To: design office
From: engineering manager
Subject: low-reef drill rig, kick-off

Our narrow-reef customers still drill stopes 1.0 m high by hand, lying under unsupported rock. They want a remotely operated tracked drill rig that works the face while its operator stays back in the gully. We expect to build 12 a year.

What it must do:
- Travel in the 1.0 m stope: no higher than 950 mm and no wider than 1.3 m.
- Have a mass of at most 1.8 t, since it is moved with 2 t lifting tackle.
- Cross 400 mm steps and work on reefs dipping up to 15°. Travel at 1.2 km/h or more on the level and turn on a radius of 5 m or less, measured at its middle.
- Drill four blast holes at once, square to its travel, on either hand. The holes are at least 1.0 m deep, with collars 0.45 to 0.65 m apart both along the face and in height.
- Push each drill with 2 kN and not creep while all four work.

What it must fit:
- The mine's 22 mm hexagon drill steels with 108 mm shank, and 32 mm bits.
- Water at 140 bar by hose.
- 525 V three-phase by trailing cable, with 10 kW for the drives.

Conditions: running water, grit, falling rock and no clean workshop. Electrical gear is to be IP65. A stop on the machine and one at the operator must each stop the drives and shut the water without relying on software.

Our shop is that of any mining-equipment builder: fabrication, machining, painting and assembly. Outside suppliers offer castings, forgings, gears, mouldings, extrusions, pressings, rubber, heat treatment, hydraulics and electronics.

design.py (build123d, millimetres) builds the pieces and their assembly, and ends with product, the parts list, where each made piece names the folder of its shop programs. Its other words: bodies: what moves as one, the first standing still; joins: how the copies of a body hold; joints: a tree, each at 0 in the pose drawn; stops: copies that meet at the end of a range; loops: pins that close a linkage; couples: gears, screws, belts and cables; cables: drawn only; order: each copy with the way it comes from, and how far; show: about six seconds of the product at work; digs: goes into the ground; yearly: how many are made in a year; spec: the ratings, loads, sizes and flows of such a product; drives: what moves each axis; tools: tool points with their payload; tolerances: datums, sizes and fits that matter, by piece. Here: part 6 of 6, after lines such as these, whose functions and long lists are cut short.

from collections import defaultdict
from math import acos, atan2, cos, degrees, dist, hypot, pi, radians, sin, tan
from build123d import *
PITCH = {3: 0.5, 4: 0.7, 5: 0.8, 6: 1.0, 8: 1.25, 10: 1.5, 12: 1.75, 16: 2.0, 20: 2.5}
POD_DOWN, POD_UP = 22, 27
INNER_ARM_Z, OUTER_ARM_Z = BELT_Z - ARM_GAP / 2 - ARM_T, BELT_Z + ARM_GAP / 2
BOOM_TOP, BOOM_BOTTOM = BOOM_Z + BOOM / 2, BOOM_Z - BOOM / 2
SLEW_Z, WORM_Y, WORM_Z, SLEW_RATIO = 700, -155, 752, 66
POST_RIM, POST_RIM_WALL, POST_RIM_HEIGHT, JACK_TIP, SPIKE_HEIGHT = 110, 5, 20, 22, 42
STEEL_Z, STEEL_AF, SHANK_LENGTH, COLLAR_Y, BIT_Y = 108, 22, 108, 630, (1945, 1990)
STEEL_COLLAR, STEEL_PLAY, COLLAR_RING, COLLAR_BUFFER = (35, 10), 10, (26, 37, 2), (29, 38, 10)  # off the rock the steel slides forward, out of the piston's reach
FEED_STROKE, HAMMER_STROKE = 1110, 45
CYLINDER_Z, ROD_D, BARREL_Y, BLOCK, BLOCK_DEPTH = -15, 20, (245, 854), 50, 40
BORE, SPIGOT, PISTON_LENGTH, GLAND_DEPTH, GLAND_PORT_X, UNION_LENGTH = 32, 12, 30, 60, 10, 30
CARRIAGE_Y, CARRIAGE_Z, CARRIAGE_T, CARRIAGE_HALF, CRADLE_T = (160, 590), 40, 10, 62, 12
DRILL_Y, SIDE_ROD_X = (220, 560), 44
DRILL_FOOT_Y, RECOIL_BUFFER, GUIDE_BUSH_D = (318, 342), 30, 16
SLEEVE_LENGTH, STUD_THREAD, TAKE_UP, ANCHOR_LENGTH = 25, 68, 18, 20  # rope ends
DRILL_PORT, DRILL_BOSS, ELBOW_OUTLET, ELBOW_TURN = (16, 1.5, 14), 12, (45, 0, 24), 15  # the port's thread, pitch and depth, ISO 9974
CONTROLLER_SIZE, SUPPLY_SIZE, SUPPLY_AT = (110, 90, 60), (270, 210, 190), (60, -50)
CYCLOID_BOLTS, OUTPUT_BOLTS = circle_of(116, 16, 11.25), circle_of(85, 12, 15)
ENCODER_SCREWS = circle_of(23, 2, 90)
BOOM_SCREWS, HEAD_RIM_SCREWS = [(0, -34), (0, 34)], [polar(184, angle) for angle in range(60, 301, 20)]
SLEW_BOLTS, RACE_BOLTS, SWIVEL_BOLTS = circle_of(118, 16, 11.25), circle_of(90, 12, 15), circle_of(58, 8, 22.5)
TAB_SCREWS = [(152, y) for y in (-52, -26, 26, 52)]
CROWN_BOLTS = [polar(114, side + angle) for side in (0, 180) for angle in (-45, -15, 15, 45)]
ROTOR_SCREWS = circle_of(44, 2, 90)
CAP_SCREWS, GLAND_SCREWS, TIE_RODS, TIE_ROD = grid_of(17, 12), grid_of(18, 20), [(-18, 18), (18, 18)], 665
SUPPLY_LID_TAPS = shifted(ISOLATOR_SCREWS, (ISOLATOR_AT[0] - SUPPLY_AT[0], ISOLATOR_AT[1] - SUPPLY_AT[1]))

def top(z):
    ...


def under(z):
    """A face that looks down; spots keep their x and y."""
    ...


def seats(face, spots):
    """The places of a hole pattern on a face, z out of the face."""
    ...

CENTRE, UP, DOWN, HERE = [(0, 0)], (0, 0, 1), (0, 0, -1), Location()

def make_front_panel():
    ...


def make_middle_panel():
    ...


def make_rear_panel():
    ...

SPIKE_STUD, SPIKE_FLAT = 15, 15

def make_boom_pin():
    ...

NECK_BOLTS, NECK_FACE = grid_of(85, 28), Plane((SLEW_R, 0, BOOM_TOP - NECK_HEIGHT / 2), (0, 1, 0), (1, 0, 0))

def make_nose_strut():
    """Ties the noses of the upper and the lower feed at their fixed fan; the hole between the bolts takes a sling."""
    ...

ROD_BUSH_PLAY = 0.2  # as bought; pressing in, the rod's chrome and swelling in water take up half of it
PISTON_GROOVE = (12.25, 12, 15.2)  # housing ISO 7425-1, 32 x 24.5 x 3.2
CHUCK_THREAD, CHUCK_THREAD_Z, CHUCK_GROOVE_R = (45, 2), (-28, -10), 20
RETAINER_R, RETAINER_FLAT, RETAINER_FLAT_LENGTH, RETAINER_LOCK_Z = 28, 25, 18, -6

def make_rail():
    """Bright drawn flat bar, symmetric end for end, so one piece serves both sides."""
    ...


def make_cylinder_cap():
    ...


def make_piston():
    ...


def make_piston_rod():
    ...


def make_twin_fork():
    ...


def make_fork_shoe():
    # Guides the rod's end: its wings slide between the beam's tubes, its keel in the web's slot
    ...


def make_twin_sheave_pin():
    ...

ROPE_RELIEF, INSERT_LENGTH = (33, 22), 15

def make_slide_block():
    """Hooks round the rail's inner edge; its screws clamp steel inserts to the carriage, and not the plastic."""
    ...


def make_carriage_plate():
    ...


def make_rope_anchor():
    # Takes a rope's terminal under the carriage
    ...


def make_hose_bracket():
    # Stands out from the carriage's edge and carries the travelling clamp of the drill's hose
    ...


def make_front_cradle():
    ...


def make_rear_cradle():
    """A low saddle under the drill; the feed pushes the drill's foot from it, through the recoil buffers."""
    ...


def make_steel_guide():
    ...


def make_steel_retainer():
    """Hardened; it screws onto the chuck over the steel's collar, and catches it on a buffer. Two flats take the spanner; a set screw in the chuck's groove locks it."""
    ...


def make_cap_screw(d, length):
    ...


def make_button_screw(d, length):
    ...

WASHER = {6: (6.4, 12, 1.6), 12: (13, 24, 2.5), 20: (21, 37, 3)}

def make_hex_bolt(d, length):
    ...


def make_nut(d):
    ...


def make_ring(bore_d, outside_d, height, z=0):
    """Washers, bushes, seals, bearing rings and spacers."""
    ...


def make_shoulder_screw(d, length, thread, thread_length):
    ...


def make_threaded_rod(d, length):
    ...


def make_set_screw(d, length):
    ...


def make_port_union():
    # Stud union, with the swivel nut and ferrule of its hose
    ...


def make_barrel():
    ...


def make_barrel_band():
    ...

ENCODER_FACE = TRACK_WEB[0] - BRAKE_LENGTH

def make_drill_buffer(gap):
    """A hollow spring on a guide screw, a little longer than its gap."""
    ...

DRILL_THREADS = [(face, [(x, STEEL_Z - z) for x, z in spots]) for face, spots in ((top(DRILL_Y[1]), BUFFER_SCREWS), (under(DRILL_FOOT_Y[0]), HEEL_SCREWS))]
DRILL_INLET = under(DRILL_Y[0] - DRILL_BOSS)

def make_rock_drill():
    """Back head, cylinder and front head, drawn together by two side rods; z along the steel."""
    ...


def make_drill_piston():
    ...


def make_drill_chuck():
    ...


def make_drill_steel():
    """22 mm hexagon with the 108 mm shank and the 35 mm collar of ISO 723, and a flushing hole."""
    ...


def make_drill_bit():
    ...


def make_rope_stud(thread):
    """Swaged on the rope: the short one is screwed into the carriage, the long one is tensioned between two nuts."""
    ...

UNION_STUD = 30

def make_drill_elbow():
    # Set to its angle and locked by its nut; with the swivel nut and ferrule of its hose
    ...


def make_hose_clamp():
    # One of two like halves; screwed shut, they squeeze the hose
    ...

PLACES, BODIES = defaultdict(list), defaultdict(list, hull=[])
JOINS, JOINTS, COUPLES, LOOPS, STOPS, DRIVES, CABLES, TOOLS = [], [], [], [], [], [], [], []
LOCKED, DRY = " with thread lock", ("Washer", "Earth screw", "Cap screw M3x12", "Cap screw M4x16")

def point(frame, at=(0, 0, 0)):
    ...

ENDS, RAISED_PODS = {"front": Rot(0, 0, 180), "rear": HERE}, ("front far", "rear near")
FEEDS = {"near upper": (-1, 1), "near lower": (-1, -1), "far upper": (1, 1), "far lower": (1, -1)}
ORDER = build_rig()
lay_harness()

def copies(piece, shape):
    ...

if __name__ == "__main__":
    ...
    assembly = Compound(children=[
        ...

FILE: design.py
        *copies("Rod seal", make_ring(ROD_D, 28, 5.7)),  # Rod seal
        *copies("Rod wiper", make_ring(ROD_D, 28, 3.8)),  # Rod wiper
        *copies("Rod bush", make_ring(ROD_D + ROD_BUSH_PLAY, 22.04, 8)),  # Rod bush
        *copies("Piston seal", make_ring(2 * PISTON_GROOVE[0], BORE, 3)),  # Piston seal
        *copies("Barrel band", make_barrel_band()),  # Barrel band
        *copies("Rod stud", make_threaded_rod(10, 35)),  # Rod stud
        *copies("Fork shoe", make_fork_shoe()),  # Fork shoe
        *copies("Washer M6", make_ring(*WASHER[6])),  # Washer M6
        *copies("Port union", make_port_union()),  # Port union
        *copies("Piston rod", make_piston_rod()),  # Piston rod
        *copies("Piston", make_piston()),  # Piston
        *copies("Barrel", make_barrel()),  # Barrel
        *copies("Cylinder cap", make_cylinder_cap()),  # Cylinder cap
        *copies("Tie rod", make_threaded_rod(6, TIE_ROD)),  # Tie rod
        *copies("Nut M6", make_nut(6)),  # Nut M6
        *copies("Twin fork", make_twin_fork()),  # Twin fork
        *copies("Twin sheave pin", make_twin_sheave_pin()),  # Twin sheave pin
        *copies("Cap screw M8x16 with thread lock", make_cap_screw(8, 16)),  # Cap screw M8x16 with thread lock
        *copies("Rail", make_rail()),  # Rail
        *copies("Slide block", make_slide_block()),  # Slide block
        *copies("Rail screw M8x20 with thread lock", make_button_screw(8, 20)),  # Rail screw M8x20 with thread lock
        *copies("Carriage plate", make_carriage_plate()),  # Carriage plate
        *copies("Rear cradle", make_rear_cradle()),  # Rear cradle
        *copies("Front cradle", make_front_cradle()),  # Front cradle
        *copies("Rope anchor", make_rope_anchor()),  # Rope anchor
        *copies("Hose bracket", make_hose_bracket()),  # Hose bracket
        *copies("Hose clamp", make_hose_clamp()),  # Hose clamp
        *copies("Drill elbow", make_drill_elbow()),  # Drill elbow
        *copies("Rope terminal", make_rope_stud(12)),  # Rope terminal
        *copies("Rock drill", make_rock_drill()),  # Rock drill
        *copies("Rock drill piston", make_drill_piston()),  # Rock drill piston
        *copies("Rock drill chuck", make_drill_chuck()),  # Rock drill chuck
        *copies("Drill steel", make_drill_steel()),  # Drill steel
        *copies("Collar ring", make_ring(*COLLAR_RING)),  # Collar ring
        *copies("Collar buffer", make_ring(*COLLAR_BUFFER)),  # Collar buffer
        *copies("Steel retainer", make_steel_retainer()),  # Steel retainer
        *copies("Recoil buffer", make_drill_buffer(RECOIL_BUFFER)),  # Recoil buffer
        *copies("Rebound buffer", make_drill_buffer(CARRIAGE_Y[1] - CRADLE_T - DRILL_Y[1])),  # Rebound buffer
        *copies("Guide bush", make_ring(12.08, GUIDE_BUSH_D + 0.04, CRADLE_T)),  # Guide bush
        *copies("Front guide screw with thread lock", make_shoulder_screw(12, 40, 10, 16)),  # Front guide screw with thread lock
        *copies("Rear guide screw with thread lock", make_shoulder_screw(12, 50, 10, 16)),  # Rear guide screw with thread lock
        *copies("Threaded insert", make_ring(8, 12, INSERT_LENGTH)),  # Threaded insert
        *copies("Retainer screw with thread lock", make_set_screw(6, RETAINER_R - CHUCK_GROOVE_R)),  # Retainer screw with thread lock
        *copies("Steel guide", make_steel_guide()),  # Steel guide
        *copies("Cap screw M5x20 with thread lock", make_cap_screw(5, 20)),  # Cap screw M5x20 with thread lock
        *copies("Drill bit", make_drill_bit()),  # Drill bit
        *copies("Washer M20", make_ring(*WASHER[20])),  # Washer M20
        *copies("Hinge bolt M20x55 with thread lock", make_hex_bolt(20, 55)),  # Hinge bolt M20x55 with thread lock
        *copies("Nut M20", make_nut(20)),  # Nut M20
        *copies("Nose strut", make_nose_strut()),  # Nose strut
        *copies("Hex bolt M12x40 with thread lock", make_hex_bolt(12, 40)),  # Hex bolt M12x40 with thread lock
        *copies("Nut M12", make_nut(12)),  # Nut M12
        *copies("Boom pin", make_boom_pin()),  # Boom pin
        *copies("Front panel", make_front_panel()),  # Front panel
        *copies("Button screw M6x10 with thread lock", make_button_screw(6, 10)),  # Button screw M6x10 with thread lock
        *copies("Middle panel", make_middle_panel()),  # Middle panel
        *copies("Rear panel", make_rear_panel()),  # Rear panel
    ])


# ---------------------------------------------------------------- what each piece is

SAND, GREY, DARK, PALE = "#d4be88 paint", "#808285 paint", "#4d4e51 paint", "#bcc1c5 paint"
CREAM, WHITE, BRIGHT = "#dedacb paint", "#e4e4e2 anodised aluminium", "#d9dbe4 stainless steel"
FLAKE = "#2e2f32 zinc flake steel"
S355, ALLOY, C45, ALUMINIUM, STAINLESS = "structural steel S355", "alloy steel 42CrMo4", "steel C45", "aluminium 6061-T6", "stainless steel 304"


def made(material, finish, *names, **words):
    return {name: {"folder": name.lower().replace(" ", "_"), "material": material, "finish": finish, **words} for name in names}


def bought(sold_as, finish, material, threads=None, **grams):
    """The parts of one bought unit, each with its mass."""
    threads = threads or {}
    names = {name.replace("_", " "): mass for name, mass in grams.items()}
    return {name: {"bought": sold_as, "finish": finish, "material": material, "grams": mass, **({"threads": threads[name]} if name in threads else {})} for name, mass in names.items()}


def tapped(face, spots, d, depth, pitch=None):
    return [{"male": False, "d": d, "pitch": pitch or PITCH[d], "from": point(seat), "to": point(seat, (0, 0, -depth))} for seat in seats(face, spots)]


def male(d, pitch, z0, z1):
    return [{"male": True, "d": d, "pitch": pitch, "from": [0, 0, z0], "to": [0, 0, z1]}]

def standard(name):
    """The standard that a screw, bolt, nut or washer is sold by."""
    kind, size = name.removesuffix(LOCKED).rsplit(" ", 1)
    norm, finish = {"Cap screw": ("ISO4762", FLAKE), "Button screw": ("ISO7380", "#8f8160 steel"), "Rail screw": ("ISO7380", FLAKE), "Countersunk screw": ("ISO10642", FLAKE),
                    "Painted screw": ("ISO4762", "#b9a470 paint"), "Hinge bolt": ("ISO4017", SAND), "Earth screw": ("ISO4762", "stainless steel"), "Housing screw": ("ISO4762", GREY), "Socket screw": ("ISO4762", "stainless steel"),
                    "Hex bolt": ("ISO4017", "zinc steel"), "Swivel bolt": ("ISO4017", "zinc steel"), "Nut": ("ISO4032", "zinc steel"), "Washer": ("ISO7089", SAND if size == "M20" else "zinc steel")}[kind]
    return {"bought": f"{norm} {size}", "finish": finish}


SLEW_DRIVE = "worm slew drive reducer 12 inch with side foot: 48 V 500 W motor with 4 N m brake and encoder, 45:1 planetary stage, worm 66:1"
ROCK_DRILL = "water-powered rock drill 140 bar: percussion cylinder, rotation motor and 22 mm hexagon chuck"
JACK_KIND = "with chromed barrel, ported through its rod, with load-holding valve and position encoder"
PIECES = {
    **made(S355, SAND, "Floor", "Far wall", "Wall doubler", "Near wall", "Cabinet wall", "Cabinet deck", "Upper end wall", "Lower end wall", "Shelf", "Axle mount", "Bulkhead", "Tail web", "Corner horn",
           "Front guard", "Rear guard", "Boom lug", "Lift foot", "Kingpin boss", "Steering pad", "Equipment tray", "Tail post", "Tail cap", "Guide tube", "Post rim", "Jack foot", "Jack head",
           "Rear axle mount", "Mount end", "Tether plate", "Inlet plate", "Lift pad", "Tray guard", "Lead guard", "Deck cover", "Deck rib"),
    **made("mild steel S235", SAND, "Front panel", "Middle panel", "Rear panel", "Front deck"),
    **made(S355, SAND, "Crank flange", "Near crank web", "Far crank web", "Boom root", "Splice plate", "Heel wall", "Heel floor", "Heel top", "Heel side", "Boom boss", "Port cover",
           "Small port cover", "Lift doubler", "Lift boss", "Head plate", "Neck cheek"),
    **made(S355, SAND, "Spine floor", "Spine side", "Post", "Post cap", "Floor post", "Foot cap", "Rear plate", "Hinge lug", "Crown plate", "Valve deck", "Feed arm", "Nose strut"),
    **made(S355, SAND, "Beam web", "Beam tube", "Nut strip", "End plate", "Nose plate", "Nose hood", "Beam lug", "Strut lug", "Handle", "Carriage plate", "Front cradle", "Rear cradle", "Rope anchor"),
    **made(S355, DARK, "Axle sleeve", "Yoke web", "Yoke lug", "Tiller"),
    **made(S355, "#9b9fa3 paint", "Bogie plate", "Inner block", "Outer block", "Inner arm"),
    **made("ductile iron", GREY, "Motor housing", "Swing housing"),
    **made(S355, PALE, "Outer arm"),
    **made(S355, "zinc steel", "Pin washer"),
    **made(ALLOY, "blackened steel", "Kingpin", "Boom pin", "Lift pin", "Jack pin", "Steering post", "Tiller pin", "Track shaft", "Swing shaft", "Quill", "Ring gear"),
    **made(ALLOY, SAND, "Spike", threads=male(12, PITCH[12], -3, -SPIKE_STUD)),
    **made(ALLOY, SAND, "Lift cross pin"),
    **made(ALLOY, "zinc steel", "Steel guide", "Roller axle"),
    **made("case-hardening steel 16MnCr5", "steel", "Sun gear", "Planet gear"),
    **made(C45, "zinc steel", "Inner carrier", "Outer carrier", "Carrier spacer", "Idler axle", "Idler collar", "Roller collar", "Roller spacer"),
    **made(C45, "#6f7378 paint", "Wheel half"),
    **made(ALUMINIUM, "#6f7378 anodised aluminium", "Idler"),
    **made(ALUMINIUM, WHITE, "Hub cap", "Flat roller", "Dished roller", "Roller cap", "Control box", "Box lid"),
    **made(STAINLESS, BRIGHT, "Rail", "End fork", "Twin fork", "Sheave"),
    **made(ALLOY, CREAM, "Steel retainer", threads=tapped(under(CHUCK_THREAD_Z[0]), CENTRE, CHUCK_THREAD[0], CHUCK_THREAD_Z[1] - CHUCK_THREAD_Z[0], CHUCK_THREAD[1])),
    **made("stainless steel 316", BRIGHT, "Manifold", "Cylinder cap", "Cylinder gland", "Piston rod", "Sheave pin", "Twin sheave pin"),
    **made("phosphor bronze", "bronze", "Piston"),
    **made("acetal (POM)", "#9a9ca0 plastic", "Slide block", "Fork shoe"),
    **made("rubber NBR", "black rubber", "Box gasket"),
    **made("FR4", "green", "Control board"),
    **made(S355, SAND, "Clamp bar", "Hose bracket"),
    **bought("frameless servo motor 160 x 25, 48 V, 7 N m, 1300 W", "copper", "electrical steel M270-35A", Track_stator=1500, Track_rotor=650),
    **bought("frameless servo motor 160 x 36, 48 V, 14 N m, 1500 W", "copper", "electrical steel M270-35A", Swing_stator=2300, Swing_rotor=1050),
    **bought("spring-applied brake 24 V 16 N m", "blackened steel", "steel", {"Track brake": tapped(under(ENCODER_FACE), ENCODER_SCREWS, 3, 8)}, Track_brake=1300, Track_brake_disc=150),
    **bought("hollow spring-applied brake 24 V 30 N m", "blackened steel", "steel", Swing_brake=1500, Swing_brake_disc=200),
    **bought("magnetic encoder 14 bit", "black plastic", "aluminium", Track_encoder=60, Track_encoder_magnet=15),
    **bought("multi-turn encoder read head in a sealed block", "#aaa79d paint", "aluminium", Swing_encoder=900),
    **bought("magnetic encoder ring 80 x 100", "blackened steel", "steel", Swing_encoder_ring=170),
    **bought("two-stage planetary reducer 120, 16:1", "steel", "steel", Planetary_reducer_case=4600, Planetary_reducer_input=600, Planetary_reducer_output=700),
    **bought("hollow-shaft cycloidal reducer 250, 201:1, with main bearings and seal", CREAM, "steel", {"Cycloidal reducer output": tapped(top(INNER_ARM_Z), OUTPUT_BOLTS, 12, 22)},
             Cycloidal_reducer_case=9500, Cycloidal_reducer_input=2300, Cycloidal_reducer_output=9200),
    **bought("sealed ball bearing 6010 C3", "steel", "bearing steel 100Cr6", Bearing_6010_inner_ring=90, Bearing_6010_outer_ring=170),
    **bought("sealed ball bearing 61824 C3", "steel", "bearing steel 100Cr6", Bearing_61824_inner_ring=200, Bearing_61824_outer_ring=330),
    **bought("sealed ball bearing 6206 C4", "steel", "bearing steel 100Cr6", Bearing_6206_inner_ring=65, Bearing_6206_outer_ring=135),
    **bought("hardened heavy washer DIN 6340 13 x 35 x 5", "zinc steel", "steel", Roller_washer=33),
    **bought("button head screw ISO 7380 M12 x 30", "zinc steel", "steel", {"Button screw M12x30" + LOCKED: male(12, PITCH[12], 0, -30)}, Button_screw_M12x30_with_thread_lock=34),
    **bought("sealed ball bearing 6005 C3", "steel", "bearing steel 100Cr6", Bearing_6005_inner_ring=27, Bearing_6005_outer_ring=53),
    **bought("sealed ball bearing 6205 C4", "steel", "bearing steel 100Cr6", Bearing_6205_inner_ring=42, Bearing_6205_outer_ring=88),
    **bought("sealed ball bearing 6805 C3", "steel", "bearing steel 100Cr6", Bearing_6805_inner_ring=8, Bearing_6805_outer_ring=14),
    **bought("drawn-cup needle bearing HK 2020", "steel", "bearing steel 100Cr6", Needle_bearing=28),
    **bought("hardened dowel pin ISO 8734 20 x 50", "steel", "bearing steel 100Cr6", Planet_pin=123),
    **bought("cassette seal 130 x 160 x 14.5/16 for mud, with dirt lips, labyrinth and hardened running sleeve", "black rubber", "rubber NBR", Lip_seal=200, Seal_sleeve=150),
    **bought("grease nipple DIN 71412 A M8 x 1", "zinc steel", "steel", {"Grease nipple": male(8, 1, 0, -5.5)}, Grease_nipple=4),
    **bought("grease relief valve M8 x 1, 0.3 bar", "zinc steel", "steel", {"Grease relief valve": male(8, 1, 0, -5.5)}, Grease_relief_valve=4),
    **bought("honed cylinder tube 32 H8 x 40 for 250 bar, cut to length and chamfered 20 degrees inside", BRIGHT, "stainless steel 316", Barrel=2200),
    **bought("polyurethane U-cup rod seal 20 x 28 x 5.7 for water, 400 bar", "black rubber", "TPU", Rod_seal=2),
    **bought("polyurethane rod wiper 20 x 28 x 4", "black rubber", "TPU", Rod_wiper=1.4),
    **bought("double-acting polyurethane piston seal 32 x 24.5 x 3.2 for water, 250 bar", "black rubber", "TPU", Piston_seal=1.2),
    **bought("plain bush 20 x 22 x 8 of fabric laminate, for water, bore B10", "#4a3b2a plastic", "phenolic laminate", Rod_bush=0.7),
    **bought("stud union M10 x 1 with soft seal, ISO 9974-2, 315 bar", BRIGHT, "stainless steel 316", {"Port union": male(10, 1, 0, -8)}, Port_union=32),
    **bought("band clamp 40 x 12", "stainless steel", STAINLESS, Barrel_band=25),
    **bought("self-lubricating bronze bush 12 x 16 x 12", "bronze", "phosphor bronze", Guide_bush=9),
    **bought("self-locking threaded insert M8 in M12, 15 long", "stainless steel", STAINLESS, {"Threaded insert": male(12, PITCH[12], INSERT_LENGTH, 0) + tapped(top(INSERT_LENGTH), CENTRE, 8, INSERT_LENGTH)}, Threaded_insert=7),
    **bought("shoulder screw ISO 7379 12 x 40, M10", FLAKE, "steel", {"Front guide screw" + LOCKED: male(10, PITCH[10], 0, -16)}, Front_guide_screw_with_thread_lock=60),
    **bought("shoulder screw ISO 7379 12 x 50, M10", FLAKE, "steel", {"Rear guide screw" + LOCKED: male(10, PITCH[10], 0, -16)}, Rear_guide_screw_with_thread_lock=69),
    **bought("corded rubber track belt 180 x 13 with 36 steel-cored drive lugs", "#4b4b49 rubber", "rubber NR", Track_belt=6200),
    **bought("flanged self-lubricating bronze bush 40 x 48", "bronze", "phosphor bronze", Flanged_bush=150),
    **bought("self-lubricating bronze bush 16 x 20 x 12", "bronze", "phosphor bronze", Sheave_bush=12),
    **bought("self-locking electric linear actuator 48 V 16 kN 750 W, holding 40 kN, stroke 70, with position encoder", DARK, "steel", Steering_actuator=7500, Steering_actuator_rod=1400),
    **bought("self-locking electric linear actuator 48 V 40 kN 1800 W, holding 80 kN, stroke 205, closed 500, with safety nut and position encoder", SAND, "steel", Lift_actuator=19000, Lift_actuator_rod=5200),
    **bought("rubber buffer 60 x 24", "black rubber", "rubber NR", Steering_buffer=80),
    **bought("hollow polyurethane buffer 26 x 18, 80 Shore A", "#19c819 rubber", "TPU", Rebound_buffer=9),
    **bought("hollow polyurethane buffer 26 x 30, 80 Shore A, 200 N/mm", "black rubber", "TPU", Recoil_buffer=15),
    **bought(SLEW_DRIVE, SAND, "ductile iron", {"Slew housing": tapped(top(BOOM_TOP), SLEW_BOLTS, 12, 20) + tapped(top(BOOM_TOP), RACE_BOLTS + TAB_SCREWS, 8, 18) + tapped(top(BOOM_TOP), HEAD_RIM_SCREWS, 6, 14)
                                                + tapped(NECK_FACE, NECK_BOLTS, 16, 28),
                                                "Slew ring": tapped(under(SLEW_Z), CROWN_BOLTS, 12, 24)},
             Slew_housing=34000, Slew_ring=16000, Slew_worm=2600, Slew_motor=8500),
    **bought("water swivel 200 bar with staple-lock ports and slip ring", "stainless steel", "stainless steel 316", {"Swivel stator": tapped(top(BOOM_TOP), SWIVEL_BOLTS, 8, 11), "Swivel rotor": tapped(under(SLEW_Z), ROTOR_SCREWS, 6, 12)}, Swivel_stator=4500, Swivel_rotor=2800),
    **bought("water cylinder 50 x 250, 140 bar, " + JACK_KIND, "chrome", "stainless steel 316", {"Jack barrel": tapped(top(JACK_TIP), CENTRE, 12, 24)}, Jack_barrel=6100, Jack_ram=3300),
    **bought("water cylinder 50 x 320, 140 bar, " + JACK_KIND, "chrome", "stainless steel 316", {"Tail jack barrel": tapped(top(JACK_TIP), CENTRE, 12, 24)}, Tail_jack_barrel=7200, Tail_jack_ram=3700),
    **bought("self-lubricating bronze bush 70 x 75 x 100", "bronze", "phosphor bronze", Jack_bush=490),
    **bought("metal-cased polyurethane wiper 70 x 80 x 7", "black rubber", "TPU", Jack_wiper=20),
    **bought("hardened support ring DIN 988 S 26 x 37 x 2", "blackened steel", "steel", Collar_ring=8.5),
    **bought("polyurethane buffer ring 29 x 38 x 10, 95 Shore A", "black rubber", "TPU", Collar_buffer=5.6),
    **bought(ROCK_DRILL, CREAM, "stainless steel 316", {"Rock drill": [thread for face, spots in DRILL_THREADS for thread in tapped(face, spots, 10, 20)]
                                                        + tapped(DRILL_INLET, CENTRE, DRILL_PORT[0], DRILL_PORT[2], DRILL_PORT[1]),
                                                        "Rock drill chuck": male(*CHUCK_THREAD, COLLAR_Y, COLLAR_Y - 40)}, Rock_drill=13800, Rock_drill_piston=600, Rock_drill_chuck=1000),
    **bought("drill steel 22 mm hexagon x 1.3 m, 108 mm shank", "#e00505 paint", "steel", Drill_steel=4400),
    **bought("carbide button bit 32 mm", "#e00505 paint", "steel", Drill_bit=150),
    **bought("swaged rope stud M8 for 5 mm rope", BRIGHT, "stainless steel 316", {"Rope stud": male(8, 1.25, 0, -STUD_THREAD)}, Rope_stud=30),
    **bought("swaged rope terminal M8 x 12 for 5 mm rope", BRIGHT, "stainless steel 316", {"Rope terminal": male(8, 1.25, 0, -12)}, Rope_terminal=16),
    **bought("flange-mounted solenoid water valve, normally closed, 24 V 12 W, 200 bar", BRIGHT, "stainless steel 316", Drill_valve=650),
    **bought("manifold-mounted two-port ball valve 200 bar", BRIGHT, "stainless steel 316", Hand_valve=550),
    **bought("hose adaptor M24 x 1.5 with bonded seal", BRIGHT, "stainless steel 316", {"Hose adaptor": male(24, 1.5, 0, -14)}, Hose_adaptor=160),
    **bought("adjustable stud elbow M16 x 1.5 with lock nut and soft seal, 315 bar", BRIGHT, "stainless steel 316", {"Drill elbow": male(*DRILL_PORT[:2], 0, -DRILL_BOSS)}, Drill_elbow=170),
    **bought("half of a hose clamp DIN 3015-1, group 2, smooth bore 16", "black plastic", "PA6", Hose_clamp=10),
    **bought("staple-lock bulkhead union M24 x 1.5", BRIGHT, "stainless steel 316", {"Water inlet": male(24, 1.5, 0, -UNION_STUD)}, Water_inlet=190),
    **bought("bulkhead nut M24 x 1.5", BRIGHT, "stainless steel 316", {"Bulkhead nut": tapped(top(10), CENTRE, 24, 10, 1.5)}, Bulkhead_nut=50),
    **bought("six-station water valve bank 24 V 72 W with CAN node, reducing, relief and sequence valves and feed flow meters", "stainless steel", "stainless steel 316", Valve_bank=6500),
    **bought("water filter with normally closed shut-off valve, tail jack valve with 52 bar reducing valve and 65 bar relief valve, and pressure sensor, 24 V 19 W", "stainless steel", "stainless steel 316", Water_filter_and_valves=6000),
    **bought("sealed water-cooled power supply 525 V three-phase to 48 V 10 kW and 24 V 400 W", DARK, "aluminium", {"Power supply": tapped(top(SUPPLY_SIZE[2]), SUPPLY_LID_TAPS, 6, 10)}, Power_supply=22000),
    **bought("sealed isolator switch 525 V 32 A with padlockable handle, fuses, earth-leakage relay and undervoltage release", GREY, "aluminium", Main_isolator=1900),
    **bought("impact-proof dome antenna 868 MHz, IP67, with coaxial lead and plug", "black plastic", "polycarbonate", Antenna=130),
    **bought("sealed two-channel motor controller 48 V 2 x 75 A with brake outputs and CAN", "black anodised aluminium", "aluminium", Motor_controller=900),
    **bought("sealed contactor box 48 V 250 A with fuses, two-channel safety relay and radio receiver with CAN and antenna socket", GREY, "aluminium", Contactor_box=2800),
    **bought("sealed brake chopper 48 V with resistor, 2 kW for 90 s", "black anodised aluminium", "aluminium", Brake_chopper=1700),
    **bought("Wi-Fi camera, lamp and laser range finder with CAN, 24 V 20 W", DARK, "aluminium", Sensor_head=400),
    **bought("sealed keyed hybrid flange socket and plug, 48 V 80 A with brake and encoder pins", "nickel", "brass", Motor_socket=210),
    **bought("trailing cable inlet 525 V 32 A", SAND, "brass", Power_inlet=450),
    **bought("emergency stop button in a sealed cast case", "#c0281e paint", "aluminium", Emergency_stop_button=350),
    **bought("rubber grommet 90 x 56", "black rubber", "rubber EPDM", Axle_grommet=12),
    **bought("rubber edge guard 440 x 80", "black rubber", "rubber EPDM", Cabinet_grommet=50),
    **bought("rubber grommet 20", "black rubber", "rubber EPDM", Boom_grommet=3),
    **bought("rubber grommet 48", "black rubber", "rubber EPDM", Inlet_grommet=8),
    **bought("ring terminal M8 for 6 mm2", "tin", "copper", Earth_lug=6),
    **bought("toothed lock washer DIN 6798 A 8.4", "stainless steel", "stainless steel 304", Toothed_washer=0.7),
    **bought("nylon spacer 3.2 x 6 x 6", "white plastic", "PA6", Board_spacer=0.2),
    "Cable gland": {"bought": "GLAND M16"}, "O ring": {"bought": "ORING 26x3"}, "Housing dowel": {"bought": "ISO2338 10x24"},
    "Spigot O ring": {"bought": "ORING 170x3"}, "Probe O ring": {"bought": "ORING 9x1.5"}, "Face O ring": {"bought": "ORING 14x3"},
    "Rod stud": {"bought": "ROD M10x35", "finish": "stainless steel"}, "Retainer screw" + LOCKED: {"bought": "ISO4026 M6x8", "finish": "stainless steel"},
    "Tie rod": {"bought": f"ROD M6x{TIE_ROD}", "finish": "stainless steel"}, "E clip": {"bought": "DIN6799 12", "finish": "stainless steel"},
}
PIECES |= {name: standard(name) for name in PLACES if name not in PIECES}


def all_of(names, word, value):
    return {f"{name} {word}": value for name in names}


PODS, WATER_BAR = [f"{end} {side}" for end in ENDS for side in ("near", "far")], 140
LEVEL = all_of(RAISED_PODS, "swing", -POD_UP - POD_DOWN)

product = {
    "name": "Tracked mining drill rig robot",
    "yearly": 12,
    "pieces": PIECES,
    "bodies": dict(BODIES),
    "joins": JOINS,
    # An axle steers only while its pods stand within 60 degrees of level; steeper, a belt would meet the hull.
    # Within 30 degrees of either side, a lower feed passes the front pod, and would meet it if the pod stood near level.
    # There the controller holds the front steering to 2 degrees, and runs that feed only with the pod 45 degrees down or more.
    # Square to the side, 20 degrees up will do with the boom level, or 22 down with the boom lifted by 1.5 or more: 18 of room at the least.
    "joints": JOINTS,
    "loops": LOOPS,
    "couples": COUPLES,
    "stops": STOPS,
    "drives": DRIVES,
    "tools": TOOLS,
    "tolerances": {"together": [["Motor housing", "Swing housing"]]},
    "digs": [f"{piece}-{k + 1}" for piece in ("Drill bit", "Drill steel") for k in range(len(FEEDS))],
    # Supply rails
    #   525 V three-phase, 13 A: trailing cable, power inlet, main isolator with its fuses and earth-leakage relay, power supply.
    #     The isolator is switched, padlocked, tested and reset from above, with every guard in place.
    #   Earth: from the inlet to the isolator's and the supply's cases, and by a lead of its own to a screw in the hull.
    #   48 V, 210 A (50 mm2): power supply, contactor box, one fused pair to each of six motor controllers (16 mm2 and 100 A for a pod's, 6 mm2 and 40 A for the steering's).
    #     The control board shares out the 210 A; downhill the brake chopper takes what the motors give back.
    #   24 V, 16 A: power supply, contactor box, and from fuses of their own: control board 1.5 A, brakes, drill frame 6 A (2.5 mm2, 10 A fuse).
    # Controllers 1 to 4: the track and the swing motor of one pod, each by one plugged hybrid cable of 3 x 6 mm2 with its brake and encoder cores;
    #   about 30 A rated, and up to 70 A for 10 s. Controller 5: both steering actuators. Controller 6: lift actuator and slew motor.
    # CAN: one branch from the control board through the six controllers, with the tail jack's encoder; the other to the radio receiver, which brings
    #   the operator's commands from the antenna on the tail post, and on through boom and slip ring to the valve bank and the sensor head. The camera sends by Wi-Fi.
    # Control board: CAN master; it switches the shut-off and tail jack valves and reads the water pressure. The valve bank's node switches the drill valves.
    # The stop button and the radio's stop open the safety relay, whose contacts feed the contactor, the brakes and every valve coil:
    #   the 48 V drops, the brakes close and the water is shut off, whatever the software does. The button's second contact trips the isolator,
    #   by a lead from the contactor box to its undervoltage release.
    # Water, 140 bar: inlet, filter, boom hose, swivel, then the manifold (drills) and the valve bank (feeds and jacks); spent water runs to the floor.
    # Each drill's hose runs from its valve to a clamp on the spine, and from there in a rolling U to a clamp on the carriage.
    # The bank reduces it to 120 bar for feeding, 70 for the return and 100 for its jacks. Its sequence valve feeds the roof jack only once the floor jack bears, which spares the boom.
    # The tail jack bears on the rear pods, so the filter block reduces its water to 52 bar, 10 kN, and relieves it at 65.
    # The jacks steady the feeds. The face spikes stand behind the bits, and only fend the beams' noses off the rock.
    # A bleed at low pressure from the filter block cools the supply. The drill valves open only while the floor, roof and tail jacks are set.
    "cables": CABLES,
    "order": ORDER,
    "show": [
        {"move": {**LEVEL, "floor jack": -100}, "seconds": 1.2},
        {"move": {"lift": 5, "slew": 40, "front steering": 8, "rear steering": -8, **all_of(PODS, "track", 180)}, "seconds": 1.5},
        {"move": {"lift": 1.5, "slew": 0, "front steering": 0, "rear steering": 0, **all_of(PODS, "track", 0)}, "seconds": 1.5},
        {"move": {"floor jack": 48, "roof jack": 115, "tail jack": 283}, "seconds": 0.8},
        {"move": {**all_of(FEEDS, "feed", FEED_STROKE), **all_of(FEEDS, "rotation", 2160), **all_of(FEEDS, "hammer", -HAMMER_STROKE)}, "seconds": 2.5, "steady": True},
        {"move": {**all_of(FEEDS, "feed", 0), **all_of(FEEDS, "hammer", 0)}, "seconds": 1},
    ],
    "spec": {"grams": 1400000, "volts": 525, "watts": 10000, "ip": 65, "use": "vehicle, wet",
             "loads": [{"in": "Manifold-1", "bar": WATER_BAR}, *[{"in": f"Barrel-{k + 1}", "bar": WATER_BAR} for k in range(len(FEEDS))]]},
}
